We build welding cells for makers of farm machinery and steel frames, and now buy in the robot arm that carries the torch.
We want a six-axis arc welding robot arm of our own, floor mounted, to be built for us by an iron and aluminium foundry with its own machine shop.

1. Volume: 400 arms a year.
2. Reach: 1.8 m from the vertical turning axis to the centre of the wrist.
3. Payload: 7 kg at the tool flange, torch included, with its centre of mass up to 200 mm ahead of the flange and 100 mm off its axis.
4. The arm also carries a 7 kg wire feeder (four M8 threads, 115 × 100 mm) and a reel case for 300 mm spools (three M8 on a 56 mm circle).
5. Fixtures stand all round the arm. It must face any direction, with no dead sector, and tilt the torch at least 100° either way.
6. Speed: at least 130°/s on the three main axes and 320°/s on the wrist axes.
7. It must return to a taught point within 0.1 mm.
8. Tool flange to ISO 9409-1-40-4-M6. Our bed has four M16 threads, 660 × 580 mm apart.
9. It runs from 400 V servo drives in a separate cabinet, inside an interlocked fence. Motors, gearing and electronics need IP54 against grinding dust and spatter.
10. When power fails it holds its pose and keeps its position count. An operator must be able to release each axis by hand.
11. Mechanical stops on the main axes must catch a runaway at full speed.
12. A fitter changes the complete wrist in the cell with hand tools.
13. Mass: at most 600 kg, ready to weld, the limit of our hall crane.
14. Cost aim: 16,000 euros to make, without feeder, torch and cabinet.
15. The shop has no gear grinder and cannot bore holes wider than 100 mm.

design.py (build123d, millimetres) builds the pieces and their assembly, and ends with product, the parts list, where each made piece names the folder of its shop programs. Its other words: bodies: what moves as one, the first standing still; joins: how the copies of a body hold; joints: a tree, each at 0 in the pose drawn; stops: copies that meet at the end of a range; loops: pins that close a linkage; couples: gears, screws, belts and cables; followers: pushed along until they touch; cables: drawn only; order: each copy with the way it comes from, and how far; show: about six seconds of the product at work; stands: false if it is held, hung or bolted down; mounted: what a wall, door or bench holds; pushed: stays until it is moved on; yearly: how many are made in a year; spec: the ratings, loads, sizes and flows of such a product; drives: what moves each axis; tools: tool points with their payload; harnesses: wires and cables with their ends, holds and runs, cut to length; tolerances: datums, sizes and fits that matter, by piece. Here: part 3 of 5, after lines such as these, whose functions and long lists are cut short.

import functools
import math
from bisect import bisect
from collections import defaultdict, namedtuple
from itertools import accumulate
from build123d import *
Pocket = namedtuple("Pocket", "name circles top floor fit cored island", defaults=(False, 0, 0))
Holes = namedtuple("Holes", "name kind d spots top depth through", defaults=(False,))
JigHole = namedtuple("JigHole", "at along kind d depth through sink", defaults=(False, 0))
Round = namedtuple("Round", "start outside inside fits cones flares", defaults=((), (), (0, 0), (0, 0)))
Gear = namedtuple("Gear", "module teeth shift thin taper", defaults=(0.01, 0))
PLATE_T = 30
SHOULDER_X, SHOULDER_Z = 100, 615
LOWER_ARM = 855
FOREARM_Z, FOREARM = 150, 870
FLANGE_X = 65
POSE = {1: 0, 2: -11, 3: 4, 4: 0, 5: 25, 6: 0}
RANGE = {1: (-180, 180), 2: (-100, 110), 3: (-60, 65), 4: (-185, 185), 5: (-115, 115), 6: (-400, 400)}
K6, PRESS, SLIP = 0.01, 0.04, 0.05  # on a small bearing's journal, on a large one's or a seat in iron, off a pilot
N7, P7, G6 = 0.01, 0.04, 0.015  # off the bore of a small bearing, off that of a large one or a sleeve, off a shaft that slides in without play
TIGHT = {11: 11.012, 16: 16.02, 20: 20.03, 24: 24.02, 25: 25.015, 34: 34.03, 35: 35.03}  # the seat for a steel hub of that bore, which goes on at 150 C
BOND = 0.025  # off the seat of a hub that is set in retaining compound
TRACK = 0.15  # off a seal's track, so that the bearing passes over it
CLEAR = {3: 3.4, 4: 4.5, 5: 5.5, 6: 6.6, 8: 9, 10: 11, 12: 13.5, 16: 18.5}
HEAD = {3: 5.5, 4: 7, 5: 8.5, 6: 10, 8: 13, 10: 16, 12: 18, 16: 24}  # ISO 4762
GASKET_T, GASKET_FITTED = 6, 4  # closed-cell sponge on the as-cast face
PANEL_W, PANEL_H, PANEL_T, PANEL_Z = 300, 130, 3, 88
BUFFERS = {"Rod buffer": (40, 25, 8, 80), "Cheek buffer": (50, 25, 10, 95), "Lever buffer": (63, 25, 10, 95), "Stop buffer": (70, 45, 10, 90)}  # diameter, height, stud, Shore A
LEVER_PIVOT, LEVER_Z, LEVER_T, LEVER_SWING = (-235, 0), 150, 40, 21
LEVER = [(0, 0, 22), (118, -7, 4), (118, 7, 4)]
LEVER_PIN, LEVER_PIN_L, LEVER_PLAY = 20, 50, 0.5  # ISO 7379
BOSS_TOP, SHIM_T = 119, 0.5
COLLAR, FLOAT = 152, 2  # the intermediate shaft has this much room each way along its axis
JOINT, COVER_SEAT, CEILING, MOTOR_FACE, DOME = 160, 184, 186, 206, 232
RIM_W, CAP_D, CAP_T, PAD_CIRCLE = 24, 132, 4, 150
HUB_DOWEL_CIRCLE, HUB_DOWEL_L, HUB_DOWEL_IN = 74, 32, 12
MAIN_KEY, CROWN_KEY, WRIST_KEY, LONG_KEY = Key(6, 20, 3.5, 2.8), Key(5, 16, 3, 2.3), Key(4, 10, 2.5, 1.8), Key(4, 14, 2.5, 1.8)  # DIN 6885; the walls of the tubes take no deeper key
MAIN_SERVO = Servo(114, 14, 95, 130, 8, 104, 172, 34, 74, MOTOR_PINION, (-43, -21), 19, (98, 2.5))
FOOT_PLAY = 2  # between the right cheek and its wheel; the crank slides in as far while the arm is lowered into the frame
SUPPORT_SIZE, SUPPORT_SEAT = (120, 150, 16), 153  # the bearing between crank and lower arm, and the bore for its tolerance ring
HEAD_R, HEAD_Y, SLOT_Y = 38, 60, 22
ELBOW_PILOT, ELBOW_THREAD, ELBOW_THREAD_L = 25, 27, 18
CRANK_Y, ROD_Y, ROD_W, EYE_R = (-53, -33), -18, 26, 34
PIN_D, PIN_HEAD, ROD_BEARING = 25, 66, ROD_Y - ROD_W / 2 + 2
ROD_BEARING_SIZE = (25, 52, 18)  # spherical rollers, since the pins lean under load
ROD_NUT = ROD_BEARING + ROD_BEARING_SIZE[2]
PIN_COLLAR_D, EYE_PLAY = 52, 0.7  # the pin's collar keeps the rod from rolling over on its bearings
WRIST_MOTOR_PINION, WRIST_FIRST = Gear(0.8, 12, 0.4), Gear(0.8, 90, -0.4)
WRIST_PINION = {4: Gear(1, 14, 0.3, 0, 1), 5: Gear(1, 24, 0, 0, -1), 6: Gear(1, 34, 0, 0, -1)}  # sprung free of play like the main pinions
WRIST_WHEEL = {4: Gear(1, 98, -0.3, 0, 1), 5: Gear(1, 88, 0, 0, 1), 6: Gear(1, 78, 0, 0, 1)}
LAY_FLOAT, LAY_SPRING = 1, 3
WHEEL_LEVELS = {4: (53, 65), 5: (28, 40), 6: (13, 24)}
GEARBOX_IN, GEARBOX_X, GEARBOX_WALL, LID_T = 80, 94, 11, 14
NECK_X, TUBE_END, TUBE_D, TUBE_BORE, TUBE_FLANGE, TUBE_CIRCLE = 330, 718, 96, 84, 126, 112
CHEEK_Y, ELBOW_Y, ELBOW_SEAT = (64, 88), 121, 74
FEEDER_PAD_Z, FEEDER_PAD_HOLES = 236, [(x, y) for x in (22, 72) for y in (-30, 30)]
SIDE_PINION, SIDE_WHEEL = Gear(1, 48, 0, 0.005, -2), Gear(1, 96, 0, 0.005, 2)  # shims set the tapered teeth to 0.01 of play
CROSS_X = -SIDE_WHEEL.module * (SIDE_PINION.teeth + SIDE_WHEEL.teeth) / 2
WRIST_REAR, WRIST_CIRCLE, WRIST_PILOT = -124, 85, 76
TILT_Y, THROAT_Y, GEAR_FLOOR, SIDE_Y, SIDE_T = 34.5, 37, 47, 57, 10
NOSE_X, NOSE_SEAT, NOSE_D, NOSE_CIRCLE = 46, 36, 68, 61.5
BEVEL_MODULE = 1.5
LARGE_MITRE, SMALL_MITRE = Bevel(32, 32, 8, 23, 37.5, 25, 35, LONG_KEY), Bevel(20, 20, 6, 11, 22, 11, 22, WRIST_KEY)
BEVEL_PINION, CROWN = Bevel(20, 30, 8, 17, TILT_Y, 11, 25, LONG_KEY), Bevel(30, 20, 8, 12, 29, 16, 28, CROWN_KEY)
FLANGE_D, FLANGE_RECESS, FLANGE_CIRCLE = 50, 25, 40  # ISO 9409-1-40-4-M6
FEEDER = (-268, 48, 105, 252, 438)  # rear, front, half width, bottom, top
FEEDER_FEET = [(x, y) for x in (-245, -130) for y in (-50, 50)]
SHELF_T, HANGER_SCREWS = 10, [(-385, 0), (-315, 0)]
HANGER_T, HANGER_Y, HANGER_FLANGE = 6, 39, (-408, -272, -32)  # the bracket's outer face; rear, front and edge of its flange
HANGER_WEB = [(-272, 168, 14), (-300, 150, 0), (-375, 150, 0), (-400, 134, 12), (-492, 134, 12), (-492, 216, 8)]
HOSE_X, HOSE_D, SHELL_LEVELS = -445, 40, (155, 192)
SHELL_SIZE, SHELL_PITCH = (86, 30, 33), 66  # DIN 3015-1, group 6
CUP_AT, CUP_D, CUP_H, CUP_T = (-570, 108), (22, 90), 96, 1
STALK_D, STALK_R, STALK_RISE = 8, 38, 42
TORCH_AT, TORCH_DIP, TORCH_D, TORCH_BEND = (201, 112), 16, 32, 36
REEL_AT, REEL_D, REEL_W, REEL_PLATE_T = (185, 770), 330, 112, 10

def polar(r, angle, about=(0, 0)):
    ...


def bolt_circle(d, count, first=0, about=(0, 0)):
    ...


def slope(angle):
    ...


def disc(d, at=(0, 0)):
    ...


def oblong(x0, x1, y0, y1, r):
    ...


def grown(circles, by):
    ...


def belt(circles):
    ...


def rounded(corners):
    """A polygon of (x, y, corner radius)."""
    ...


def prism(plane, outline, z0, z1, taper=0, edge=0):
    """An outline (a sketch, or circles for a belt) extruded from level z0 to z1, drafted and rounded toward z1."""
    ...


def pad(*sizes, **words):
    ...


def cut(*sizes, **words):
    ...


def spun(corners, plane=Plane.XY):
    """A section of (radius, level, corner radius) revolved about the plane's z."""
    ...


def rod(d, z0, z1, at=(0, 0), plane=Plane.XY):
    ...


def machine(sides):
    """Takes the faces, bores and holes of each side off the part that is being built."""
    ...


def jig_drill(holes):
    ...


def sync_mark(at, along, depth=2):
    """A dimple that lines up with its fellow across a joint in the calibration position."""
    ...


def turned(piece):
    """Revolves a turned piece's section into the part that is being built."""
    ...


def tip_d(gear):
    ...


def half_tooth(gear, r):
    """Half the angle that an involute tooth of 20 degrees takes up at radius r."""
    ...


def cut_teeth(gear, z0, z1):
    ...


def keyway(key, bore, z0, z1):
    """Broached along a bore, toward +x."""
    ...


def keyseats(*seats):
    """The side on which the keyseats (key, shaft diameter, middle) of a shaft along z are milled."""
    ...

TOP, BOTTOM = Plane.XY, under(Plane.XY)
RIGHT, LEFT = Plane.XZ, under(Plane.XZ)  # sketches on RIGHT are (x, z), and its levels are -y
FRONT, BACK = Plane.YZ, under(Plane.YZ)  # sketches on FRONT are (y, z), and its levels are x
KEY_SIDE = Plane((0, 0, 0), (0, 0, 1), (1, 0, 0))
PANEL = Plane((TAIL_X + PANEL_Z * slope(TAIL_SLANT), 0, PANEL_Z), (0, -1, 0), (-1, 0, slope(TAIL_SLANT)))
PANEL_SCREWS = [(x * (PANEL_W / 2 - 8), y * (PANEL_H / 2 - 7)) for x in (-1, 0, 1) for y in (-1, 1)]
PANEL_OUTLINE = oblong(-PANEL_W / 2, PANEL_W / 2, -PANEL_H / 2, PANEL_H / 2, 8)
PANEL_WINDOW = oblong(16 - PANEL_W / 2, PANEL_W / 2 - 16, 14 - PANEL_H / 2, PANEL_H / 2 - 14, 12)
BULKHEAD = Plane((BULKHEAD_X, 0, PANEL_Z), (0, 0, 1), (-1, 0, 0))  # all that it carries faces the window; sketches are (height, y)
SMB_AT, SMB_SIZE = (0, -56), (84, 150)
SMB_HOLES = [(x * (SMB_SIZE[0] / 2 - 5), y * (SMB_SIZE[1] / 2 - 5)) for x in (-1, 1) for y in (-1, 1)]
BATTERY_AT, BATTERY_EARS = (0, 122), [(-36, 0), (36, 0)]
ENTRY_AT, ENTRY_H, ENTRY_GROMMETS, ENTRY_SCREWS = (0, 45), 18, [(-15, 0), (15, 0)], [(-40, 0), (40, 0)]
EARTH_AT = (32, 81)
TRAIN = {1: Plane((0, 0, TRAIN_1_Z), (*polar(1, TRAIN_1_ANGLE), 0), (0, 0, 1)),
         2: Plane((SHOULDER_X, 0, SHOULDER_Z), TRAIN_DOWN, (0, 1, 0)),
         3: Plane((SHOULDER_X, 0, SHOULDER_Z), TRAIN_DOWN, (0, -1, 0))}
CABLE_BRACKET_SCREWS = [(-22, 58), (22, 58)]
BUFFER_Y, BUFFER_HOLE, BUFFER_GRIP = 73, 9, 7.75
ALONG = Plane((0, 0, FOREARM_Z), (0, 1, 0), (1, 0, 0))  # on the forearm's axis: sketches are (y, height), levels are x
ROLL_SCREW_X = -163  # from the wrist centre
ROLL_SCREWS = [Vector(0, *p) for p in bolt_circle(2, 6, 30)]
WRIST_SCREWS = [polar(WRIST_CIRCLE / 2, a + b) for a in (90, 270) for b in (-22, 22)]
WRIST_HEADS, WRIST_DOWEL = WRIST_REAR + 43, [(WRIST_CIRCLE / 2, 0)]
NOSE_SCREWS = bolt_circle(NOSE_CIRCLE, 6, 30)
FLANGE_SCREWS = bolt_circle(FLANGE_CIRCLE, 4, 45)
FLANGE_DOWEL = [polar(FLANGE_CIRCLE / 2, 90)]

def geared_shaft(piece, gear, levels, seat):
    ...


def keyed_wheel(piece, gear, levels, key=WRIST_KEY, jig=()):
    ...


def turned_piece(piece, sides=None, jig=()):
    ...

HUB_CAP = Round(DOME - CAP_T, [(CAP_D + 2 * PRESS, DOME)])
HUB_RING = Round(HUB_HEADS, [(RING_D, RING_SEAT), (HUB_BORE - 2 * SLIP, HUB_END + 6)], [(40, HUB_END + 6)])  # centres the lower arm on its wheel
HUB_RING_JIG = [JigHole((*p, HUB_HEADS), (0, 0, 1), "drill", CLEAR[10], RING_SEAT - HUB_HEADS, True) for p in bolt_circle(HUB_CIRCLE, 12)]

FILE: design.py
ROD_PIN = Round(CRANK_Y[0], [(PIN_D + PRESS, CRANK_Y[1]), (PIN_COLLAR_D, ROD_Y - ROD_W / 2 - EYE_PLAY), (32, ROD_BEARING), (25 + K6, ROD_NUT - 1), (22.6, ROD_NUT + 1.5), (25, ROD_NUT + 7)],
                fits=(PIN_D + PRESS, 25 + K6))
ROD_PIN_JIG = [JigHole((0, 0, CRANK_Y[0]), (0, 0, 1), "tap", 8, 15)]
ELBOW_SHAFT = Round(23, [(ELBOW_PILOT - G6, 41), (24, 45), (ELBOW_THREAD, 56), (24, HEAD_Y), (44, HEAD_Y + 3), (35, ELBOW_SEAT - 1), (30 + K6, 90), (27.6, 92.5), (30, 101), (22, 110)],
                    fits=(ELBOW_PILOT - G6, 35, 30 + K6))
ELBOW_SHAFT_SIDES = {"end": (TOP, [Pocket("flat of the 17 square", [(*polar(8, a + way, polar(12.5, a)), 4) for way in (-90, 90)], 110, 101.5) for a in range(0, 360, 90)])}
ELBOW_CAP = Round(ELBOW_Y - 8, [(62 + 2 * PRESS, ELBOW_Y), (72, ELBOW_Y + 3)], [(52, ELBOW_Y - 1), (0, ELBOW_Y + 3)])


def make_hub_cap():
    return turned_piece(HUB_CAP)


def make_hub_ring():
    return turned_piece(HUB_RING, jig=HUB_RING_JIG)


def make_rod_pin():
    return turned_piece(ROD_PIN, jig=ROD_PIN_JIG)


def make_elbow_shaft():
    return turned_piece(ELBOW_SHAFT, ELBOW_SHAFT_SIDES)


def make_elbow_cap():
    return turned_piece(ELBOW_CAP)


# ---------------------------------------------------------------- trains of axes 4 to 6; levels are x of the upper arm

LAY_WHEEL_LEVELS = (69, 77)
LAY_KEY, PINION_KEY = (WRIST_KEY, 11, (LAY_WHEEL_LEVELS[0] + GEARBOX_IN) / 2), (LONG_KEY, 11, 26)
PINION_FACE = {axis: (z0 - LAY_FLOAT, z1 + LAY_FLOAT) for axis, (z0, z1) in WHEEL_LEVELS.items()}

END_FACE = tuple(GEARBOX_IN - z for z in PINION_FACE[4][::-1])  # the layshaft of axis 4 lies end for end
PINION_SHOULDER = PINION_FACE[5][1]
LAY_END = [(12, LAY_WHEEL_LEVELS[0]), (TIGHT[11], GEARBOX_IN), (10 + K6, GEARBOX_IN + 8)]
END_LAYSHAFT = Round(-8, [(10 + K6, 0), (12, END_FACE[0]), (tip_d(WRIST_PINION[4]), END_FACE[1]), *LAY_END], fits=(10 + K6, TIGHT[11]))
SIDE_LAYSHAFT = Round(-8, [(10 + K6, 0), (11 - BOND, PINION_SHOULDER), *LAY_END], fits=(10 + K6, 11 - BOND, TIGHT[11]))
# These pinions slide on after the roll wheel has passed their shafts, and lie between shoulder and bearing. Oil-proof retaining compound fills the play of bore and key
LAY_PINION = {5: Round(0, [(20, PINION_FACE[5][0]), (tip_d(WRIST_PINION[5]), PINION_SHOULDER)], [(11, PINION_SHOULDER)], (11,)),
              6: Round(0, [(20, PINION_FACE[6][0]), (tip_d(WRIST_PINION[6]), PINION_FACE[6][1]), (20, PINION_SHOULDER)], [(11, PINION_SHOULDER)], (11,))}
LAY_WHEEL = Round(LAY_WHEEL_LEVELS[0], [(tip_d(WRIST_FIRST), LAY_WHEEL_LEVELS[1]), (21, GEARBOX_IN)], [(11, GEARBOX_IN)], (11,))
NESTED_X = 43  # the bearing between the shafts of axes 4 and 5
DRIVE_WHEEL = {4: Round(NESTED_X, [(52, WHEEL_LEVELS[4][0]), (tip_d(WRIST_WHEEL[4]), WHEEL_LEVELS[4][1])], [(42, NESTED_X + 9.5), (34, WHEEL_LEVELS[4][1])], (42, 34)),
               5: Round(WHEEL_LEVELS[5][0], [(tip_d(WRIST_WHEEL[5]), WHEEL_LEVELS[5][1]), (33, NESTED_X)], [(24, NESTED_X)], (24,)),
               6: Round(WHEEL_LEVELS[6][0], [(tip_d(WRIST_WHEEL[6]), WHEEL_LEVELS[6][1])], [(11, WHEEL_LEVELS[6][1])], (11,))}
PULLER_JIG = {axis: [JigHole((*p, z1), (0, 0, -1), "drill", 10, z1 - z0, True) for p in bolt_circle(WRIST_WHEEL[axis].teeth - 28, 2, 90)] for axis, (z0, z1) in WHEEL_LEVELS.items()}
HUB_REAR, APEX_X = -196, FOREARM + CROSS_X
LARGE_SEAT, SMALL_SEAT = ((APEX_X - mitre.back - SHIM_T, APEX_X - mitre.front) for mitre in (LARGE_MITRE, SMALL_MITRE))
BUSH_L, CLIP_END = 10, 3
CIRCLIPS = {11: (10.5, 1, 15), 24: (22.9, 1.2, 30)}  # DIN 471: groove, thickness, outside


def clip_groove(d, shoulder):
    """The steps of a shaft's end, up to the face that its circlip holds."""
    return [(d - 2 * SLIP, shoulder - CIRCLIPS[d][1] - 0.1), (CIRCLIPS[d][0], shoulder)]


DRIVE_SHAFT = {
    4: Round(WHEEL_LEVELS[4][0], [(TIGHT[34], WHEEL_LEVELS[4][1]), (35 + K6, GEARBOX_IN + 7), (36, FOREARM + HUB_REAR), (TIGHT[35], FOREARM + HUB_REAR + 30)], [(27, FOREARM + HUB_REAR + 30)]),
    5: Round(WHEEL_LEVELS[5][0] - CLIP_END, [*clip_groove(24, WHEEL_LEVELS[5][0]), (TIGHT[24], NESTED_X), (25 + K6, NESTED_X + 9), (26, LARGE_SEAT[0] - 9), (TIGHT[25], LARGE_SEAT[1])],
             [(16, WHEEL_LEVELS[5][0] - CLIP_END + BUSH_L), (15, LARGE_SEAT[1] - BUSH_L), (16, LARGE_SEAT[1])]),
    6: Round(WHEEL_LEVELS[6][0] - CLIP_END, [*clip_groove(11, WHEEL_LEVELS[6][0]), (TIGHT[11], WHEEL_LEVELS[6][1]), (12 - SLIP, WHEEL_LEVELS[5][0] - CLIP_END + BUSH_L + 0.1),
                                             (14, LARGE_SEAT[1] - BUSH_L - 0.1), (12 - SLIP, SMALL_SEAT[0]), (TIGHT[11], SMALL_SEAT[1])])}
DRIVE_KEYS = {4: [(WRIST_KEY, 34, sum(WHEEL_LEVELS[4]) / 2), (LONG_KEY, 35, FOREARM + HUB_REAR + 15)],
              5: [(LONG_KEY, 24, (WHEEL_LEVELS[5][0] + NESTED_X) / 2), (LONG_KEY, 25, sum(LARGE_SEAT) / 2)],
              6: [(WRIST_KEY, 11, sum(WHEEL_LEVELS[6]) / 2), (WRIST_KEY, 11, sum(SMALL_SEAT) / 2)]}


def make_end_layshaft():
    return geared_shaft(END_LAYSHAFT, WRIST_PINION[4], END_FACE, LAY_KEY)


def make_side_layshaft():
    return turned_piece(SIDE_LAYSHAFT, keyseats(PINION_KEY, LAY_KEY))


def make_tilt_pinion():
    return keyed_wheel(LAY_PINION[5], WRIST_PINION[5], PINION_FACE[5])


def make_turn_pinion():
    return keyed_wheel(LAY_PINION[6], WRIST_PINION[6], PINION_FACE[6])


def make_lay_wheel():
    return keyed_wheel(LAY_WHEEL, WRIST_FIRST, LAY_WHEEL_LEVELS)


def drive_wheel(axis):
    return keyed_wheel(DRIVE_WHEEL[axis], WRIST_WHEEL[axis], WHEEL_LEVELS[axis], jig=PULLER_JIG[axis])


def make_roll_wheel():
    return drive_wheel(4)


def make_tilt_wheel():
    return drive_wheel(5)


def make_turn_wheel():
    return drive_wheel(6)


def make_roll_shaft():
    return turned_piece(DRIVE_SHAFT[4], keyseats(*DRIVE_KEYS[4]))


def make_tilt_shaft():
    return turned_piece(DRIVE_SHAFT[5], keyseats(*DRIVE_KEYS[5]))


def make_turn_shaft():
    return turned_piece(DRIVE_SHAFT[6], keyseats(*DRIVE_KEYS[6]))


# ---------------------------------------------------------------- turned pieces of the wrist

ROLL_BEARINGS, HUB_FLANGE = (-183, -155), WRIST_REAR - 8
ROLL_HOUSING = Round(ROLL_BEARINGS[0], [(TUBE_BORE - SLIP, TUBE_END - FOREARM), (TUBE_D, HUB_FLANGE - 1)], [(72 - N7, ROLL_BEARINGS[0] + 12), (66, ROLL_BEARINGS[1]), (72 - N7, HUB_FLANGE - 1)])
ROLL_HOUSING_JIG = [JigHole(Vector(w.Y, w.Z) * TUBE_BORE / 2 + Vector(0, 0, ROLL_SCREW_X), -Vector(w.Y, w.Z), "tap", 5, 10, True) for w in ROLL_SCREWS]
ROLL_MARKS = [[sync_mark((0, TUBE_D / 2, z), (0, -1, 0))] for z in (HUB_FLANGE - 5, HUB_FLANGE + 4)]
HUB_NOSE = LARGE_SEAT[0] - FOREARM
WRIST_HUB = Round(HUB_REAR, [(50, -185), (47.6, -182.5), (50 + K6, ROLL_BEARINGS[1] + 12), (58, HUB_FLANGE), (TUBE_D, WRIST_REAR), (WRIST_PILOT - SLIP, WRIST_REAR + 3.5), (50, HUB_NOSE - 0.5)],
                  [(35, HUB_NOSE - 9), (42 - N7, HUB_NOSE - 0.5)], (50 + K6, 58))
WRIST_HUB_SIDES = {"rear": (BOTTOM, [Holes("wrist screws", "tap", 5, WRIST_SCREWS, -HUB_FLANGE, 8, True), Holes("dowel", "ream", 4, WRIST_DOWEL, -HUB_FLANGE, 8, True)])}
SIDE_LEVELS = (GEAR_FLOOR + 1, SIDE_Y - 1)


def bevel_seat(gear):
    """The step of a shaft that carries a bevel gear and its shim."""
    return TIGHT[gear.bore], gear.back + SHIM_T


def bevel_key(gear):
    return gear.key, gear.bore, (gear.front + gear.back + SHIM_T) / 2


def side_shaft(start, seat, journal, gear):
    """A spur gear with a seat and a journal inboard, and the journal for the cover's bearing outboard."""
    return Round(start, [*seat, *journal, (tip_d(gear), SIDE_LEVELS[1]), (19, SIDE_Y), (15 + K6, SIDE_Y + 7)], fits=(seat[-1][0], journal[0][0], 15 + K6))


TILT_STUB = side_shaft(LARGE_MITRE.front, [bevel_seat(LARGE_MITRE)], [(30 + K6, SIDE_LEVELS[0])], SIDE_PINION)
TURN_STUB = side_shaft(SMALL_MITRE.front, [bevel_seat(SMALL_MITRE)], [(20 + K6, SIDE_LEVELS[0])], SIDE_PINION)
TILT_GEAR = side_shaft(TILT_Y - 12, [(25 + PRESS, TILT_Y)], [(30 + K6, GEAR_FLOOR), (34, SIDE_LEVELS[0])], SIDE_WHEEL)
TURN_GEAR = side_shaft(BEVEL_PINION.front - CLIP_END, [*clip_groove(11, BEVEL_PINION.front), bevel_seat(BEVEL_PINION)], [(20 + K6, GEAR_FLOOR), (25, SIDE_LEVELS[0])], SIDE_WHEEL)
TRUNNION_KEY = (WRIST_KEY, 25, (TILT_GEAR.start + TILT_Y) / 2)
NOSE_RING = Round(NOSE_X, [(NOSE_D, NOSE_X + 7)], [(42, NOSE_X + 2), (45, NOSE_X + 7)])
NOSE_RING_JIG = [*[JigHole((*p, NOSE_X + 7), (0, 0, -1), "drill", CLEAR[3], 7, True) for p in NOSE_SCREWS], sync_mark((NOSE_D / 2, 0, NOSE_X + 3.5), (-1, 0, 0))]
FLANGE_T = 8
FLANGE_MARK = [sync_mark((FLANGE_D / 2, 0, FLANGE_X - FLANGE_T / 2), (-1, 0, 0))]
TOOL_FLANGE = Round(CROWN.front, [bevel_seat(CROWN), (30, NOSE_SEAT - 1), (27.6, NOSE_SEAT + 1.5), (30 + K6, NOSE_X), (35, NOSE_X + 7), (34, FLANGE_X - FLANGE_T), (FLANGE_D, FLANGE_X)],
                    [(0, FLANGE_X - 4), (FLANGE_RECESS, FLANGE_X)], (TIGHT[16], 30 + K6, 35))  # a lock nut clamps its bearing's inner ring to the shoulder
TOOL_FLANGE_SIDES = {"face": (TOP, [Holes("tool threads", "tap", 6, FLANGE_SCREWS, FLANGE_X, FLANGE_T, True), Holes("dowel", "ream", 6, FLANGE_DOWEL, FLANGE_X, FLANGE_T, True)]), **keyseats(bevel_key(CROWN))}


def make_roll_housing():
    return turned_piece(ROLL_HOUSING, jig=ROLL_HOUSING_JIG + ROLL_MARKS[0])


def make_wrist_hub():
    with BuildPart() as hub:
        turned(WRIST_HUB)
        keyway(WRIST_KEY, WRIST_HUB.inside[0][0], HUB_REAR, HUB_NOSE)
        machine(WRIST_HUB_SIDES)
        jig_drill(ROLL_MARKS[1])
    return hub.part


def make_tilt_stub():
    return geared_shaft(TILT_STUB, SIDE_PINION, SIDE_LEVELS, bevel_key(LARGE_MITRE))


def make_turn_stub():
    return geared_shaft(TURN_STUB, SIDE_PINION, SIDE_LEVELS, bevel_key(SMALL_MITRE))


def make_tilt_gear():
    return geared_shaft(TILT_GEAR, SIDE_WHEEL, SIDE_LEVELS, TRUNNION_KEY)


def make_turn_gear():
    return geared_shaft(TURN_GEAR, SIDE_WHEEL, SIDE_LEVELS, bevel_key(BEVEL_PINION))


def make_nose_ring():
    return turned_piece(NOSE_RING, jig=NOSE_RING_JIG)


def make_tool_flange():
    return turned_piece(TOOL_FLANGE, TOOL_FLANGE_SIDES, FLANGE_MARK)


# ---------------------------------------------------------------- sheet pieces and boards

Flat = namedtuple("Flat", "thick outline holes")
Angle = namedtuple("Angle", "thick width foot upright foot_holes")
POWER_SOCKET, SIGNAL_SOCKET, BRAKE_AT, BRAKE_SIZE = (-65, -22), (-65, 28), (66, 0), (120, 76)
POWER_SCREWS = [(x, y) for x in (-52, 52) for y in (-16, 16)]
SIGNAL_SCREWS = bolt_circle(40, 4, 45)
BRAKE_HOLES = [(x * (BRAKE_SIZE[0] / 2 - 5), y * (BRAKE_SIZE[1] / 2 - 5)) for x in (-1, 0, 1) for y in (-1, 1)]
BUTTONS = [(16 * k - 40, 13) for k in range(6)]
GUARD_Y, STANDOFF_H = 21, 10
GUARD = Angle(1.5, 96, 18, 16, [disc(CLEAR[3], (x, -12)) for x in (-30, 30)] + [disc(7, (0, -12))])
CONNECTOR_PLATE = Flat(PANEL_T, PANEL_OUTLINE, [
    *[disc(CLEAR[5], p) for p in PANEL_SCREWS], disc(28, SIGNAL_SOCKET),
    oblong(POWER_SOCKET[0] - 45, POWER_SOCKET[0] + 45, POWER_SOCKET[1] - 17, POWER_SOCKET[1] + 17, 3),
    *[disc(d, (BRAKE_AT[0] + x, BRAKE_AT[1] + y)) for d, spots in ((CLEAR[3], BRAKE_HOLES), (9, BUTTONS)) for x, y in spots]])
PANEL_GASKET = Flat(GASKET_T, PANEL_OUTLINE, [*[disc(8, p) for p in PANEL_SCREWS], PANEL_WINDOW])
GUARD_SCREWS = [(BRAKE_AT[0] + x, GUARD_Y + 12) for x in (-30, 30)]
CONNECTOR_JIG = [JigHole((at[0] + x, at[1] + y, PANEL_T), (0, 0, -1), "tap", 3, PANEL_T, True)
                 for at, spots in ((POWER_SOCKET, POWER_SCREWS), (SIGNAL_SOCKET, SIGNAL_SCREWS), ((0, 0), GUARD_SCREWS)) for x, y in spots]
BRACKET_Y, BRACKET_CLAMPS = 33, [(11, 92), (-11, 92)]
CABLE_BRACKET = Angle(6, 60, 34, 102, [disc(CLEAR[6], (x, BRACKET_Y - y)) for x, y in CABLE_BRACKET_SCREWS])
CABLE_BRACKET_JIG = [JigHole((x, 0, z), (0, -1, 0), "tap", 6, CABLE_BRACKET.thick, True) for x, z in BRACKET_CLAMPS]
FEEDER_SHELF = Flat(SHELF_T, [(76, -38, 10), (76, 38, 10), (-110, 60, 30), (-250, 60, 30), (-405, 26, 10), (-405, -26, 10), (-250, -60, 30), (-110, -60, 30)],
                    [disc(CLEAR[8], p) for p in FEEDER_PAD_HOLES + FEEDER_FEET + HANGER_SCREWS])
REEL_SPOT = tuple(round(v) for v in tuple(TRAIN[2].to_local_coords(Vector(REEL_AT[0], 0, REEL_AT[1])))[:2])
REEL_SCREWS = bolt_circle(56, 3, math.degrees(math.atan2(REEL_SPOT[1], REEL_SPOT[0])))
REEL_PLATE = Flat(REEL_PLATE_T, [(0, 0, 88), (*REEL_SPOT, 44)],
                  [disc(110), *[disc(CLEAR[8], p) for p in bolt_circle(PAD_CIRCLE, 3, 60)], *[disc(CLEAR[8], (REEL_SPOT[0] + x, REEL_SPOT[1] + y)) for x, y in REEL_SCREWS]])
STOP_LEVER = Flat(LEVER_T, LEVER, [])
STOP_LEVER_JIG = [JigHole((0, 0, LEVER_T), (0, 0, -1), "ream", LEVER_PIN, LEVER_T, True)]


def flat_piece(flat, jig=()):
    with BuildPart() as sheet:
        extrude(belt(flat.outline), amount=flat.thick)
        for hole in flat.holes:
            extrude(belt(hole), amount=flat.thick, mode=Mode.SUBTRACT)
        jig_drill(jig)
    return sheet.part


def angle_piece(angle, jig=()):
    """A foot toward -y and an upright whose outer face is y = 0, bent with a radius of one thickness."""
    t = angle.thick
    with BuildPart() as sheet:
        extrude(FRONT * rounded([(-angle.foot, 0), (0, 0, 2 * t), (0, angle.upright), (-t, angle.upright), (-t, t, t), (-angle.foot, t)]), amount=angle.width / 2, both=True)
        for hole in angle.foot_holes:
            extrude(belt(hole), amount=t, mode=Mode.SUBTRACT)
        jig_drill(jig)
    return sheet.part


def bare_board(size, holes):
    with BuildPart() as board:
        with BuildSketch():
            Rectangle(*size)
            with Locations(*holes):
                Circle(1.6, mode=Mode.SUBTRACT)
        extrude(amount=1.6)
    return board.part


def make_connector_plate():
    return flat_piece(CONNECTOR_PLATE, CONNECTOR_JIG)


def make_panel_gasket():
    return flat_piece(PANEL_GASKET)


def make_button_guard():
    return angle_piece(GUARD)


def make_cable_bracket():
    return angle_piece(CABLE_BRACKET, CABLE_BRACKET_JIG)


def make_feeder_shelf():
    return flat_piece(FEEDER_SHELF)


HANGER_JIG = [*[JigHole((*p, FEEDER_PAD_Z), (0, 0, -1), "tap", 8, HANGER_T, True) for p in HANGER_SCREWS],
              *[JigHole((HOSE_X + side * SHELL_PITCH / 2, HANGER_Y, z), (0, -1, 0), "tap", 6, HANGER_T, True) for side in (-1, 1) for z in SHELL_LEVELS]]
HANGER_NECK = (HANGER_FLANGE[0], HANGER_WEB[-1][1], 0)


def make_hose_bracket():
    """A flange under the feeder's shelf, and a web that reaches back beside the hose pack and carries its clamps."""
    (rear, front, edge), t, top = HANGER_FLANGE, HANGER_T, FEEDER_PAD_Z
    bent = top - 2 * t - 1
    with BuildPart() as bracket:
        pad(FRONT, rounded([(edge, top), (edge, top - t), (HANGER_Y - t, top - t, t), (HANGER_Y - t, bent), (HANGER_Y, bent), (HANGER_Y, top, 2 * t)]), rear, front)
        pad(RIGHT, rounded([(front, bent), *HANGER_WEB, HANGER_NECK, (rear, bent)][::-1]), -HANGER_Y, t - HANGER_Y)
        jig_drill(HANGER_JIG)
    return bracket.part


# The stalk starts along the cup's wall, bends over, and ends along the bracket's web
CUP_FLARE = math.degrees(math.atan2((CUP_D[1] - CUP_D[0]) / 2, CUP_H))
STALK_Y, STALK_LEGS, STALK_BEND = HANGER_Y + STALK_D / 2, (44, 46), 90 - CUP_FLARE + STALK_RISE
STALK_START = polar(STALK_D / 2, -CUP_FLARE, polar(-30, 90 - CUP_FLARE, (CUP_AT[0] + CUP_D[1] / 2, CUP_AT[1] + CUP_H)))


def make_cup_stalk():
    with BuildPart() as stalk:
        with BuildLine(RIGHT.offset(-STALK_Y)) as path:
            knee = polar(STALK_LEGS[0], 90 - CUP_FLARE, STALK_START)
            over = polar(STALK_R, 90 - STALK_RISE, polar(STALK_R, -CUP_FLARE, knee))
            Line(STALK_START, knee)
            RadiusArc(knee, over, STALK_R)
            Line(over, polar(STALK_LEGS[1], -STALK_RISE, over))
        sweep(Plane(path.line @ 0, z_dir=path.line % 0) * belt(disc(STALK_D)), path.line)
    return stalk.part


CUP_INSIDE = [(CUP_D[0] / 2 - CUP_T * slope(45 - CUP_FLARE / 2), CUP_T), polar(-CUP_T, -CUP_FLARE, (CUP_D[1] / 2, CUP_H))]
CUP_DRAIN, CUP_CORNER = 6, 4


def make_parking_cup():
    """Takes the hose pack's coupling while the feeder is off."""
    with BuildPart() as cup:
        revolve(Plane.XZ * rounded([(CUP_DRAIN / 2, 0), (CUP_D[0] / 2, 0, CUP_CORNER + CUP_T), (CUP_D[1] / 2, CUP_H), CUP_INSIDE[1], (*CUP_INSIDE[0], CUP_CORNER), (CUP_DRAIN / 2, CUP_T)]), Axis.Z)
    return cup.part


def make_reel_plate():
    return flat_piece(REEL_PLATE)


def make_stop_lever():
    """The dog under the frame swings it against a buffer, just past half a turn either way. With the buffer squeezed it lands on the post, still in the dog's way."""
    return flat_piece(STOP_LEVER, STOP_LEVER_JIG)


def make_measurement_board():
    return bare_board(SMB_SIZE, SMB_HOLES)


def make_brake_board():
    return bare_board(BRAKE_SIZE, BRAKE_HOLES)


# ---------------------------------------------------------------- bought parts

BALL_BEARINGS = {"6000": (10, 26, 8), "6902": (15, 28, 7), "16004": (20, 42, 8), "16006": (30, 55, 9), "61806": (30, 42, 7),
                 "61807": (35, 47, 7), "61905": (25, 42, 9), "61910": (50, 72, 12), "61824": SUPPORT_SIZE, "RB3010": (30, 55, 10)}
ROLLER_BEARINGS = {"NJ203": (17, 40, 12), "NUB203": (17, 40, 12)}
TAPER_BEARINGS = {"32006": (30, 55, 17, 13), "32914": (70, 100, 20, 16), "32924": (120, 165, 29, 23), "32928": (140, 190, 32, 25)}
SPHERICAL_BEARINGS = {"22205": ROD_BEARING_SIZE}
BEARINGS = BALL_BEARINGS | ROLLER_BEARINGS | TAPER_BEARINGS | SPHERICAL_BEARINGS
SEALS = {"Axle seal": (140, 170, 12), "Shoulder seal": (120, 140, 7), "Hub seal": (70, 90, 7), "Elbow seal": (35, 47, 7), "Roll seal": (58, 72, 8), "Flange seal": (35, 45, 5)}
LOCK_NUTS = {"KM5": (25, 38, 7), "KM6": (30, 45, 7), "KM10": (50, 70, 11)}
SHIMS = {11: (17, SHIM_T), 16: (22, SHIM_T), 20: (26, 1), 24: (28, SHIM_T), 25: (30, SHIM_T), 30: (36, 1)}  # bore: outside, thickness as peeled
CLAMPS = {"Long clamp": (14, 45), "Short clamp": (14, 22), "Trunk clamp": (17, 21), "Pan clamp": (11, 16), "Branch clamp": (13, 12), "Loop clamp": (10, 45), "Hose clamp": (42, 32)}  # bore, height of its middle
TURRET_CLAMPS = ("Trunk clamp", "Short clamp")  # for the harness of axes 1 to 3, and for that of axes 4 to 6


def bearing_ring(size, outer):
    """The outer ring's back lies on z = 0. Balls, seals and straight rollers go with the outer ring, tapered rollers with the inner."""
    bore, outside, wide, *cup = BEARINGS[size]
    r, big, room = bore / 2, outside / 2, (outside - bore) / 2
    land, lip = r + 0.32 * room, big - 0.32 * room
    if cup:
        race = [(big - 0.35 * room, 0), (big - 0.12 * room, cup[0])]
        cone = [(r, 0.5), (race[0][0] - 0.02 * room, 0.5), (race[1][0] - 0.05, cup[0]), (race[1][0] - 0.1 * room, wide - 1.5), (r + 0.42 * room, wide - 1.5), (r + 0.42 * room, wide), (r, wide)]
        section = [race[0], (big, 0), (big, cup[0]), race[1]] if outer else cone
    elif size in ROLLER_BEARINGS:
        race = r + 0.22 * room
        ribbed = [(r, 0), (race, 0), (race, wide - 1.96), (land, wide - 1.96), (land, wide), (r, wide)]
        plain = [(r, -FLOAT), (race, -FLOAT), (race, wide + FLOAT), (r, wide + FLOAT)]
        rollers = [(race + 0.04, 2), (lip, 2), (lip, 0), (big, 0), (big, wide), (lip, wide), (lip, wide - 2), (race + 0.04, wide - 2)]
        section = rollers if outer else ribbed if size.startswith("NJ") else plain
    else:
        race = [(land, 0.3 * wide), (land - 0.15 * room, wide / 2), (land, 0.7 * wide)]
        sealed = [(land + 0.04, 0.4), (lip, 0.4), (lip, 0), (big, 0), (big, wide), (lip, wide), (lip, wide - 0.4), (land + 0.04, wide - 0.4)]
        section = sealed + [(x + 0.04, z) for x, z in race[::-1]] if outer else [(r, 0), (land, 0), *race, (land, wide), (r, wide)]
    return spun(section)


def shaft_seal(name):
    shaft, outside, wide = SEALS[name]
    r, big = (shaft - TRACK * (shaft >= 70)) / 2, outside / 2 + 0.1  # the rubber jacket is oversize; the lip is drawn as fitted
    return spun([(r + 1, 0), (big, 0), (big, wide), (big - 1.5, wide), (big - 1.5, 1.5), (r + 2.2, 1.5), (r + 2.2, wide - 0.5), (r + 1, wide - 0.5), (r, 0.75 * wide), (r, 0.6 * wide)])


def hex_socket(across, top, depth):
    cut(TOP, rounded(bolt_circle(across / math.cos(math.radians(30)), 6)), top - depth, top)


def shank(d, length):
    return [(0, -length), (d / 2 - 0.4, -length), (d / 2, 0.4 - length)]


def cap_screw(d, length):
    r = HEAD[d] / 2
    with BuildPart() as screw:
        add(spun([*shank(d, length), (d / 2, 0), (r, 0), (r, 0.9 * d), (r - 0.1 * d, d), (0, d)]))
        hex_socket({3: 2.5, 4: 3, 5: 4, 6: 5}.get(d, d - 2), d, 0.55 * d)
    return screw.part


def make_countersunk_screw():
    with BuildPart() as screw:
        add(spun([*shank(5, 12), (2.5, -3.1), (5.6, 0), (0, 0)]))
        hex_socket(3, 0, 2.2)
    return screw.part


def socket_plug(d, length, collar=0):
    """A set screw, or with a collar a screw plug."""
    with BuildPart() as plug:
        add(spun([*shank(d, length), (d / 2, 0), (0, 0)]))
        if collar:
            add(rod(collar, 0, 3))
        hex_socket(d / 2, 3 * bool(collar), d / 2)
    return plug.part


def sleeve(bore, outside, length):
    return spun([(bore / 2, 0), (outside / 2, 0), (outside / 2, length), (bore / 2, length)])


def wave_spring(bore, outside, fitted):
    return sleeve(bore, outside, fitted)  # the room that its turns take up


def make_tolerance_ring():
    return sleeve(SUPPORT_SIZE[1], SUPPORT_SEAT, SUPPORT_SIZE[2] + FOOT_PLAY)  # the room that its waves take up


def circlip(d):
    groove, thick, outside = CIRCLIPS[d]
    with BuildPart() as clip:
        add(sleeve(groove, outside, thick))
        with Locations((-outside / 2, 0)):
            Box(outside / 2, d / 6, 3 * thick, mode=Mode.SUBTRACT)
    return clip.part


def dowel(d, length):
    return turned_piece(Round(0, [(d + K6, length)]))


def parallel_key(key):
    """Lies along z, with its bottom on x = 0."""
    half = (key.length - key.width) / 2
    return Part() + prism(KEY_SIDE, [(-half, 0, key.width / 2), (half, 0, key.width / 2)], 0, key.width)


def lock_nut(size):
    thread, outside, wide = LOCK_NUTS[size]
    with BuildPart() as nut:
        add(spun([(thread / 2, 0), (outside / 2 - 3.5, 0), (outside / 2, 2), (outside / 2, wide), (thread / 2, wide)]))
        with PolarLocations(outside / 2, 4):
            Box(4, 5, 3 * wide, mode=Mode.SUBTRACT)
    return nut.part


def shim(bore):
    outside, thick = SHIMS[bore]
    return sleeve(bore + 0.1, outside - 0.1, thick)


def make_lever_pin():
    """The underside of its head is z = 0."""
    with BuildPart() as pin:
        add(spun([*shank(16, LEVER_PIN_L + 22), (8, -LEVER_PIN_L), ((LEVER_PIN - SLIP) / 2, -LEVER_PIN_L), ((LEVER_PIN - SLIP) / 2, 0), (15, 0), (15, 14, 1), (0, 14)]))
        hex_socket(10, 14, 8)
    return pin.part


def make_hub_dowel():
    return turned_piece(Round(0, [(8 + K6, HUB_DOWEL_L)], [(5, 10), (0, HUB_DOWEL_L)]))


def make_cable_entry():
    with BuildPart() as entry:
        pad(TOP, oblong(-46, 46, -22, 22, 6), 0, ENTRY_H, edge=1.5)
        for name, p in zip(TURRET_CLAMPS, ENTRY_GROMMETS):
            cut(TOP, disc(CLAMPS[name][0], p), 0, ENTRY_H)
        for p in ENTRY_SCREWS:
            cut(TOP, disc(CLEAR[5], p), 0, ENTRY_H)
    return entry.part


def make_standoff():
    with BuildPart() as standoff:
        pad(TOP, rounded(bolt_circle(6.35, 6)), 0, STANDOFF_H)
        add(rod(3, -6, 0))
        add(rod(3, STANDOFF_H - 7, STANDOFF_H), mode=Mode.SUBTRACT)
    return standoff.part


def make_spacer():
    with BuildPart() as spacer:
        pad(TOP, rounded(bolt_circle(6.35, 6)), 0, STANDOFF_H)
        add(rod(3, 0, STANDOFF_H), mode=Mode.SUBTRACT)
    return spacer.part


def cable_clamp(name):
    """A lined two-piece clamp on an M6 stud; the cable runs along x."""
    bore, high = CLAMPS[name]
    with BuildPart() as clamp:
        pad(TOP, rounded(bolt_circle(11, 6)), 0, high - bore / 2 - 0.5)
        add(rod(6, -7, 0))
        add(rod(bore + 4, -6, 6, (0, high), FRONT))
        add(rod(bore, -6, 6, (0, high), FRONT), mode=Mode.SUBTRACT)
    return clamp.part


def stud_buffer(name):
    d, high, stud, _ = BUFFERS[name]
    return spun([*shank(stud, 14), (stud / 2, 0), (d / 2, 0), (d / 2, high, 4), (0, high)])


def make_buffer_sleeve():
    r, bore = BUFFER_HOLE / 2, CLEAR[6] / 2
    return spun([(bore, -BUFFER_GRIP), (r, -BUFFER_GRIP), (r, 0), (7, 0), (7, 1), (bore, 1)])


def make_key_foil():
    """Closes the holes of the brake buttons. Its domes stand 0.7 clear of them."""
    with BuildPart() as foil:
        pad(TOP, oblong(BUTTONS[0][0] - 8, BUTTONS[-1][0] + 8, BUTTONS[0][1] - 7.5, BUTTONS[0][1] + 7.5, 2), 0, 0.3)
        for p in BUTTONS:
            add(rod(9.6, 0, 1, p))
            add(rod(9, 0, 0.7, p), mode=Mode.SUBTRACT)
    return foil.part


SQUEEZED = 0.78  # the depth of an O-ring's groove, in cords


def motor_ring(servo):
    bore, cord = servo.ring
    return Torus((bore + cord) / 2, cord / 2)


def bevel_gear(bevel):
    """The cones meet at the origin and the gear lies along +z, with a gap and the keyway on +x."""
    teeth, mate, face, front, back, bore, hub, key = bevel
    m, r, high = BEVEL_MODULE, BEVEL_MODULE * teeth / 2, BEVEL_MODULE * mate / 2
    slant = math.hypot(r, high)
    toe, unrolled = 1 - face / slant, slant / high
    spur = Gear(m, teeth * unrolled, 0)

    def heel(h):
        return r + h * high / slant, high - h * r / slant

    flank = [(heel(h)[0] / heel(h)[1], half_tooth(spur, r * unrolled + h) * unrolled) for h in (-1.25 * m, -0.6 * m, 0, 0.5 * m, 1.05 * m)]
    outline = [polar(rise, (k + 0.5) * 360 / teeth + side * half) for k in range(teeth) for side in (-1, 1) for rise, half in flank[::-side]]
    tip, root = heel(m), heel(-1.6 * m)
    with BuildPart() as gear:
        loft([Plane.XY.offset(z) * rounded([(x * z, y * z) for x, y in outline]) for z in (0.4 * high, back + 1)], ruled=True)
        inner = toe * r + (toe * high - front) * high / r
        add(spun([(bore / 2, front), (inner, front), (toe * tip[0], toe * tip[1]), tip, root, (hub / 2, root[1]), (hub / 2, back), (bore / 2, back)]), mode=Mode.INTERSECT)
        keyway(key, bore, 0, back)
    return gear.part


def make_bevel_pinion():
    """Its hub is the journal on which the right side of the tilt housing turns."""
    with BuildPart() as pinion:
        add(bevel_gear(BEVEL_PINION))
        add(Pos(0, 0, TILT_Y - 8) * sleeve(20 + K6, BEVEL_PINION.hub + 1, 8), mode=Mode.SUBTRACT)
    return pinion.part


def servo_sockets(servo):
    """The mouths of the power and the resolver socket, and the way their plugs come out."""
    if servo is MAIN_SERVO:
        return [(servo.reach, y, servo.length - servo.box - 12) for y in (-14, 14)], (0, 0, -1)
    return [(-servo.reach, y, servo.length + 3) for y in (-12, 9)], (0, 0, 1)

def servo_case(servo, hand=1):
    """Stator, brake and resolver in one housing. The flange's face is z = 0 and the pinion points to -z."""
    half, rear = servo.flange / 2, servo.length - servo.box
    mouths, out = servo_sockets(servo)
    with BuildPart() as case:
        add(rod(servo.pilot, -3, 0))
        pad(TOP, oblong(-half, half, -half, half, half / 5), 0, servo.thick)
        if servo is MAIN_SERVO:
            box = [(-26, -28, 32), (78, -26, 16), (78, 26, 16), (-26, 28, 32)]
            pad(TOP, oblong(-servo.body / 2, servo.body / 2, -servo.body / 2, servo.body / 2, 34), servo.thick, rear - 34)
            add(rod(servo.body + 6, rear - 34, rear))
            pad(TOP, box, rear, servo.length - 8)
            pad(TOP, grown(box, 2), servo.length - 8, servo.length, edge=4)
            pad(TOP, disc(36), servo.length, servo.length + 4, taper=30)
            for p in ((-44, -28), (80, -28), (80, 28), (-44, 28)):
                add(rod(8, servo.length, servo.length + 3, p))
        else:
            body = oblong(-servo.body / 2, servo.body / 2, -servo.body / 2, servo.body / 2, 14)
            pad(TOP, grown(body, -1), servo.thick, rear)
            pad(TOP, body, rear, servo.length, edge=3)
        for x, y, z in mouths:
            add(rod(15, -12.5, 0, plane=Plane((x, hand * y, z), z_dir=out)))
        for p in bolt_circle(servo.circle, 4, 45):
            add(rod(CLEAR[servo.bolt], 0, servo.thick, p), mode=Mode.SUBTRACT)
            add(rod(HEAD[servo.bolt] + 2, servo.thick, servo.length, p), mode=Mode.SUBTRACT)
        add(rod(servo.shaft + SLIP, -3, rear), mode=Mode.SUBTRACT)
        add(sleeve(servo.ring[0], servo.ring[0] + 2.7 * servo.ring[1], SQUEEZED * servo.ring[1]), mode=Mode.SUBTRACT)
    return case.part


def servo_rotor(servo):
    with BuildPart() as rotor:
        turned(Round(servo.face[0], [(tip_d(servo.pinion), servo.face[1]), (servo.shaft, servo.length - servo.box - 0.1)]))
        cut_teeth(servo.pinion, *servo.face)
    return rotor.part


def make_power_socket():
    with BuildPart() as socket:
        pad(TOP, oblong(-57, 57, -21.5, 21.5, 4), 0, 4)
        pad(TOP, oblong(-46, 46, -20, 20, 5), 4, 28)
        pad(TOP, oblong(-44, 44, -16, 16, 3), 0, -12)
        cut(TOP, oblong(-42, 42, -16, 16, 3), 14, 28)
        for p in POWER_SCREWS:
            cut(TOP, disc(CLEAR[3], p), 0, 4)
    return socket.part


def make_signal_socket():
    with BuildPart() as socket:
        pad(TOP, oblong(-18, 18, -18, 18, 4), 0, 4)
        add(rod(27, -12, 22))
        add(rod(21, 8, 22), mode=Mode.SUBTRACT)
        for p in SIGNAL_SCREWS:
            cut(TOP, disc(CLEAR[3], p), 0, 4)
    return socket.part


def make_battery():
    with BuildPart() as battery:
        pad(TOP, oblong(-41, 41, -16, 16, 4), 0, 2)
        pad(TOP, oblong(-29, 29, -27, 27, 4), 0, 28, edge=3)
        for p in BATTERY_EARS:
            cut(TOP, disc(CLEAR[3], p), 0, 2)
    return battery.part


SHELF_TOP = FEEDER_PAD_Z + SHELF_T
FEEDER_OUTLET, FEEDER_INLET, WIRE_INLET = (FEEDER[1] + 55, 0, 368), (FEEDER[0] - 25, -50, 365), (FEEDER[0] - 25, 0, 368)


def make_wire_feeder():
    rear, front, half, low, high = FEEDER
    with BuildPart() as feeder:
        pad(FRONT, oblong(-half + 3, half - 3, low + 3, high - 3, 14), rear + 10, front - 10)
        for end, way in ((rear, -1), (front, 1)):
            pad(FRONT, oblong(-half, half, low, high, 16), end - way * 18, end, edge=6)
            for side in (-1, 1):
                for z in (low + 50, high - 26):  # the heads of the screws that hold the end frames
                    pad(RIGHT, disc(10, (end - way * 12, z)), side * (half - 1), side * (half + 3), edge=1.5)
        pad(RIGHT, oblong(rear + 26, front - 26, low + 40, high - 22, 8), half - 4, half, edge=1.5)
        for x in (rear + 70, front - 70):
            pad(RIGHT, oblong(x - 16, x + 16, low + 22, low + 46, 3), half - 4, half + 4)
        add(rod(56, front, front + 22, FEEDER_OUTLET[1:], FRONT))
        add(rod(40, front, FEEDER_OUTLET[0], FEEDER_OUTLET[1:], FRONT))
        for p in ((-60, 300), (-25, 290), (55, 300), (60, 400)):
            add(rod(18, front, front + 18, p, FRONT))
        for p in (FEEDER_INLET[1:], WIRE_INLET[1:], (-55, 285), (20, 285)):
            add(rod(30, rear, FEEDER_INLET[0], p, FRONT))
        for p in FEEDER_FEET:
            add(rod(26, SHELF_TOP, low + 4, p))
            add(rod(8, SHELF_TOP, SHELF_TOP + 14, p), mode=Mode.SUBTRACT)
    return feeder.part


SHELL_SCREWS = [(side * SHELL_PITCH / 2, 0) for side in (-1, 1)]
SHELL_HEADS = SHELL_SIZE[2] - 4


def make_clamp_shell():
    """Half of a pipe clamp. The hose runs along y through the origin."""
    length, wide, high = SHELL_SIZE
    with BuildPart() as shell:
        pad(TOP, oblong(-length / 2, length / 2, -wide / 2, wide / 2, 8), 0, high, edge=2)
        add(rod(HOSE_D, -wide, wide, plane=RIGHT), mode=Mode.SUBTRACT)
        for p in SHELL_SCREWS:
            cut(TOP, disc(7, p), 0, high)
            cut(TOP, disc(12, p), SHELL_HEADS, high)
    return shell.part


# The torch lies along z, with its clamp seat at the origin and its neck bent toward -y.
TORCH_TAIL, NECK_SEAT, NECK_START, NECK_RADIUS, NECK_RUN, NOZZLE_L = -85, 28, 42, 90, 58, 70
NECK_END = Pos(0, -NECK_RADIUS, NECK_START) * Rot(TORCH_BEND, 0, 0) * Pos(0, NECK_RADIUS, 0)


def make_torch():
    with BuildPart() as torch:
        turned(Round(TORCH_TAIL, [(34, -68), (42, -26), (TORCH_D, NECK_SEAT)], [(0, NECK_SEAT - 14), (16, NECK_SEAT)]))
    return torch.part


def make_torch_neck():
    with BuildPart() as torch:
        turned(Round(NECK_SEAT - 12, [(16, NECK_SEAT), (30, NECK_START)]))
        revolve(Plane.XY.offset(NECK_START) * belt(disc(16)), Axis((0, -NECK_RADIUS, NECK_START), (1, 0, 0)), TORCH_BEND)
        add(NECK_END * rod(16, 0, NECK_RUN + 20))
        add(NECK_END * rod(6, NECK_RUN, NECK_RUN + NOZZLE_L))
    return torch.part


def make_gas_nozzle():
    return spun([(8 - PRESS, 0), (12.5, 0), (12.5, NOZZLE_L - 22), (9, NOZZLE_L), (7.5, NOZZLE_L), (8 - PRESS, 20)])


REEL_STALK, REEL_AXLE, REEL_FOOT = 30, 30, 12
REEL_OUTLET = (REEL_AT[0] - 95, DOME + REEL_PLATE_T + REEL_STALK + REEL_W / 2, REEL_AT[1] + 155)


def make_reel_hub():
    r, top = REEL_AXLE / 2, REEL_STALK + REEL_W + 6
    with BuildPart() as hub:
        add(spun([(0, 0), (38, 0), (38, REEL_FOOT), (r, REEL_FOOT, 3), (r, REEL_STALK - 3), (45, REEL_STALK - 3), (45, REEL_STALK), (r, REEL_STALK), (r, top), (24, top), (24, top + 8, 2), (0, top + 8)]))
        for p in REEL_SCREWS:
            cut(TOP, disc(8, p), 0, REEL_FOOT)
    return hub.part


def make_reel_case():
    r, low, high = REEL_D / 2, REEL_STALK, REEL_STALK + REEL_W
    mid = (low + high) / 2
    half = [(100, low), (104, low + 4), (r - 3, low + 4, 10), (r - 2, low + 28, 2), (r - 8, low + 31), (r - 8, mid - 7), (r, mid - 7, 2)]
    stands = TRAIN[2].location * Pos(*REEL_SPOT, DOME + REEL_PLATE_T)
    with BuildPart() as case:
        add(spun([(REEL_AXLE / 2, low), *half, *[(x, 2 * mid - z, *rest) for x, z, *rest in half[::-1]], (45, high), (40, high + 6), (REEL_AXLE / 2, high + 6)]))
        add(stands.inverse() * rod(24, REEL_OUTLET[0], REEL_AT[0] - 20, REEL_OUTLET[1:], FRONT))
    return case.part


# ---------------------------------------------------------------- where each copy goes, and in what order

FOOT = Pos(0, 0, PLATE_T)
FRAME = FOOT * Rot(0, 0, POSE[1])
LOWER = FRAME * Pos(SHOULDER_X, 0, SHOULDER_Z) * Rot(0, POSE[2], 0)
CRANKED = LOWER * Rot(0, POSE[3], 0)
UPPER = LOWER * Pos(0, 0, LOWER_ARM) * Rot(0, POSE[3], 0)
SHAFTS = UPPER * ALONG.location
WRIST = UPPER * Pos(FOREARM, 0, FOREARM_Z) * Rot(POSE[4], 0, 0)
TILT = WRIST * Rot(0, POSE[5], 0)
TURN = TILT * Rot(POSE[6], 0, 0)
TOOL = TURN * Pos(FLANGE_X, 0, 0)
REAR = FOOT * PANEL.offset(GASKET_FITTED).location
OVER = Rot(180, 0, 0)

places, bodies, joins, joints, couples, loops = defaultdict(list), defaultdict(list, base=[]), [], [], [], []
place_of, body_of = {}, {}


def at(place, *point):
    return [round(v, 3) for v in (place * Pos(*(point or (0, 0, 0)))).position]


def toward(place, *way):
    return [round(v, 7) for v in (place * Pos(*(way or (0, 0, 1)))).position - place.position]


def level(z, spot=(0, 0)):
    return Pos(*spot, z)


def fit(name, place, body, pressed=()):
    """Adds a copy to a body, pressed onto the copies named, and gives its name."""
    places[name].append(place)
    copy = f"{name}-{len(places[name])}"
    place_of[copy], body_of[copy] = place, body
    bodies[body].append(copy)
    joins.extend([copy, other, "press"] for other in pressed)
    return copy


def press(name, place, seat):
    return fit(name, place, body_of[seat], [seat])


def copies(name, piece):
    return [place * piece for place in places[name]]


def first(copy):
    return {"put": [copy]}


def put(what, travel, way=None):
    """A step of the order: it comes along the first copy's own z (from -z if the travel is negative), unless a way is given."""
    what = [what] if isinstance(what, str) else list(what)
    return {"put": what, "from": way or toward(place_of[what[0]], 0, 0, math.copysign(1, travel)), "travel": abs(travel)}


def led(what, place, *moves):
    return {"put": [what] if isinstance(what, str) else what, "path": [toward(place, *move) for move in moves]}


def group(name, steps, way, travel):
    return [{"group": name, "steps": steps}, {"put": ["@" + name], "from": way, "travel": travel}]


def screws(d, length, place, z, spots, body):
    return put([fit(f"Screw M{d}x{length}", place * level(z, p), body) for p in spots], length + 4)


def plugs(place, spots, body="frame"):
    return put([fit("Small oil plug", place * level(0, p), body) for p in spots], 12)


def o_ring(name, servo, face, body):
    return put(fit(name, face * level(SQUEEZED * servo.ring[1] / 2), body), 10)


def dowels(d, length, place, z, spots, seat):
    return put([press(f"Dowel {d}x{length}", place * level(z, p), seat) for p in spots], length)


def bearing(size, place, shaft, housing):
    return [press(f"Bearing {size} inner", place, shaft), press(f"Bearing {size} outer", place, housing)]


def sliding_bearing(size, place, shaft, housing):
    """Tight on the shaft, with which it slides into its housing."""
    return [press(f"Bearing {size} inner", place, shaft), fit(f"Bearing {size} outer", place, body_of[housing])]


def keyed(shaft, seat):
    key, d, z = seat
    copy = press(f"Key {key.width}x{key.length}", place_of[shaft] * Pos(d / 2 - key.in_shaft, 0, z), shaft)
    return put(copy, key.width + 1, toward(place_of[shaft], 1, 0, 0))


def shimmed(shaft, bore, z, travel=-40):
    return put(fit(f"Shim {bore}", place_of[shaft] * level(z), body_of[shaft]), travel)


def hinge(name, on, moves, place, axis=None):
    joint = {"name": name, "type": "hinge", "on": on, "moves": moves, "at": at(place), "axis": toward(place)}
    if axis:
        joint["range"] = [end - POSE[axis] for end in RANGE[axis]]
    if axis in (4, 5, 6):
        joint["after"] = {f"axis {other}": 0 for other in range(2, 7) if other != axis}
    joints.append(joint)


def on_key(name, shaft, seat, body, carrier):
    """A gear that is shrunk on over its key. It turns in the carrier by its shaft's angle plus that of the axis between them, which couples the wrist's drives."""
    hinge(body, carrier, body, place_of[shaft] * level(seat[2]))
    loops.append({"between": [body, body_of[shaft]], "at": at(place_of[shaft], seat[1] / 2, 0, seat[2]), "axis": toward(place_of[shaft])})
    return fit(name, place_of[shaft], body)


def clipped(shaft, d, z):
    return fit(f"Circlip {d}", place_of[shaft] * level(z) * OVER, body_of[shaft])


def bearing_angle(place, other, mitre):
    """The angle, about a gear's own z, at which it meets another."""
    local = place.inverse() * other
    x, y, _ = toward(local) if mitre else at(local)
    return math.degrees(math.atan2(y, x))


def meshed(place, teeth, driver, driver_teeth, mitre=False):
    """Turns a gear about its z until its teeth stand in the gaps of the driver."""
    sense = 1 if mitre else round(Vector(toward(place)).dot(Vector(toward(driver))))
    return place * Rot(0, 0, bearing_angle(place, driver, mitre) + (180 + sense * bearing_angle(driver, place, mitre) * driver_teeth) / teeth)


def geared(follows, drive, follower, driver, ratio, mitre=False):
    """Couples two joints through a pair of gears, which turn against each other."""
    axis = {j["name"]: Vector(j["axis"]) for j in joints}
    sense = axis[follows].dot(Vector(toward(place_of[follower]))) * axis[drive].dot(Vector(toward(place_of[driver]))) if mitre else axis[follows].dot(axis[drive])
    couples.append({"follows": follows, "drive": drive, "ratio": -round(sense) * ratio, "between": [follower, driver]})


def clamp(name, place, seat, post, along, body):
    return fit(name, place * Plane(seat, along, post).location, body)


# Screws are set with thread locker, and the covers of the gear chambers, the caps and the open ends of keyways with liquid sealant; neither is drawn
# Gears, hubs and the inner rings of the large bearings go on warm, and no pressing force passes through balls or rollers

# Base and boards
plate = fit("Mounting plate", Pos(), "base")
base = fit("Base", FOOT, "base")
BOARD, CELL, ENTRY, EARTH = (FOOT * BULKHEAD.location * level(0, p) for p in (SMB_AT, BATTERY_AT, ENTRY_AT, EARTH_AT))
BRAKE = REAR * level(-STANDOFF_H - 1.6, BRAKE_AT)
cable_entry, earth_screw = fit("Cable entry", ENTRY, "base"), fit("Screw M5x8", EARTH * level(0.9), "base")
bay_steps = [
    put([fit("Standoff", BOARD * level(0, p), "base") for p in SMB_HOLES], 200), led(cable_entry, ENTRY, (-2.3, 0, 40), (0, 0, 160)), screws(5, 25, ENTRY, ENTRY_H, ENTRY_SCREWS, "base"),
    led(fit("Measurement board", BOARD * level(STANDOFF_H), "base"), BOARD, (0, 0, 40), (0, 20, 0), (0, 0, 150)), screws(3, 6, BOARD, STANDOFF_H + 1.6, SMB_HOLES, "base"),
    led(fit("Battery", CELL, "base"), CELL, (0, 0, 40), (0, -30, 0), (0, 0, 160)), screws(3, 8, CELL, 2, BATTERY_EARS, "base"), put(earth_screw, 200)]
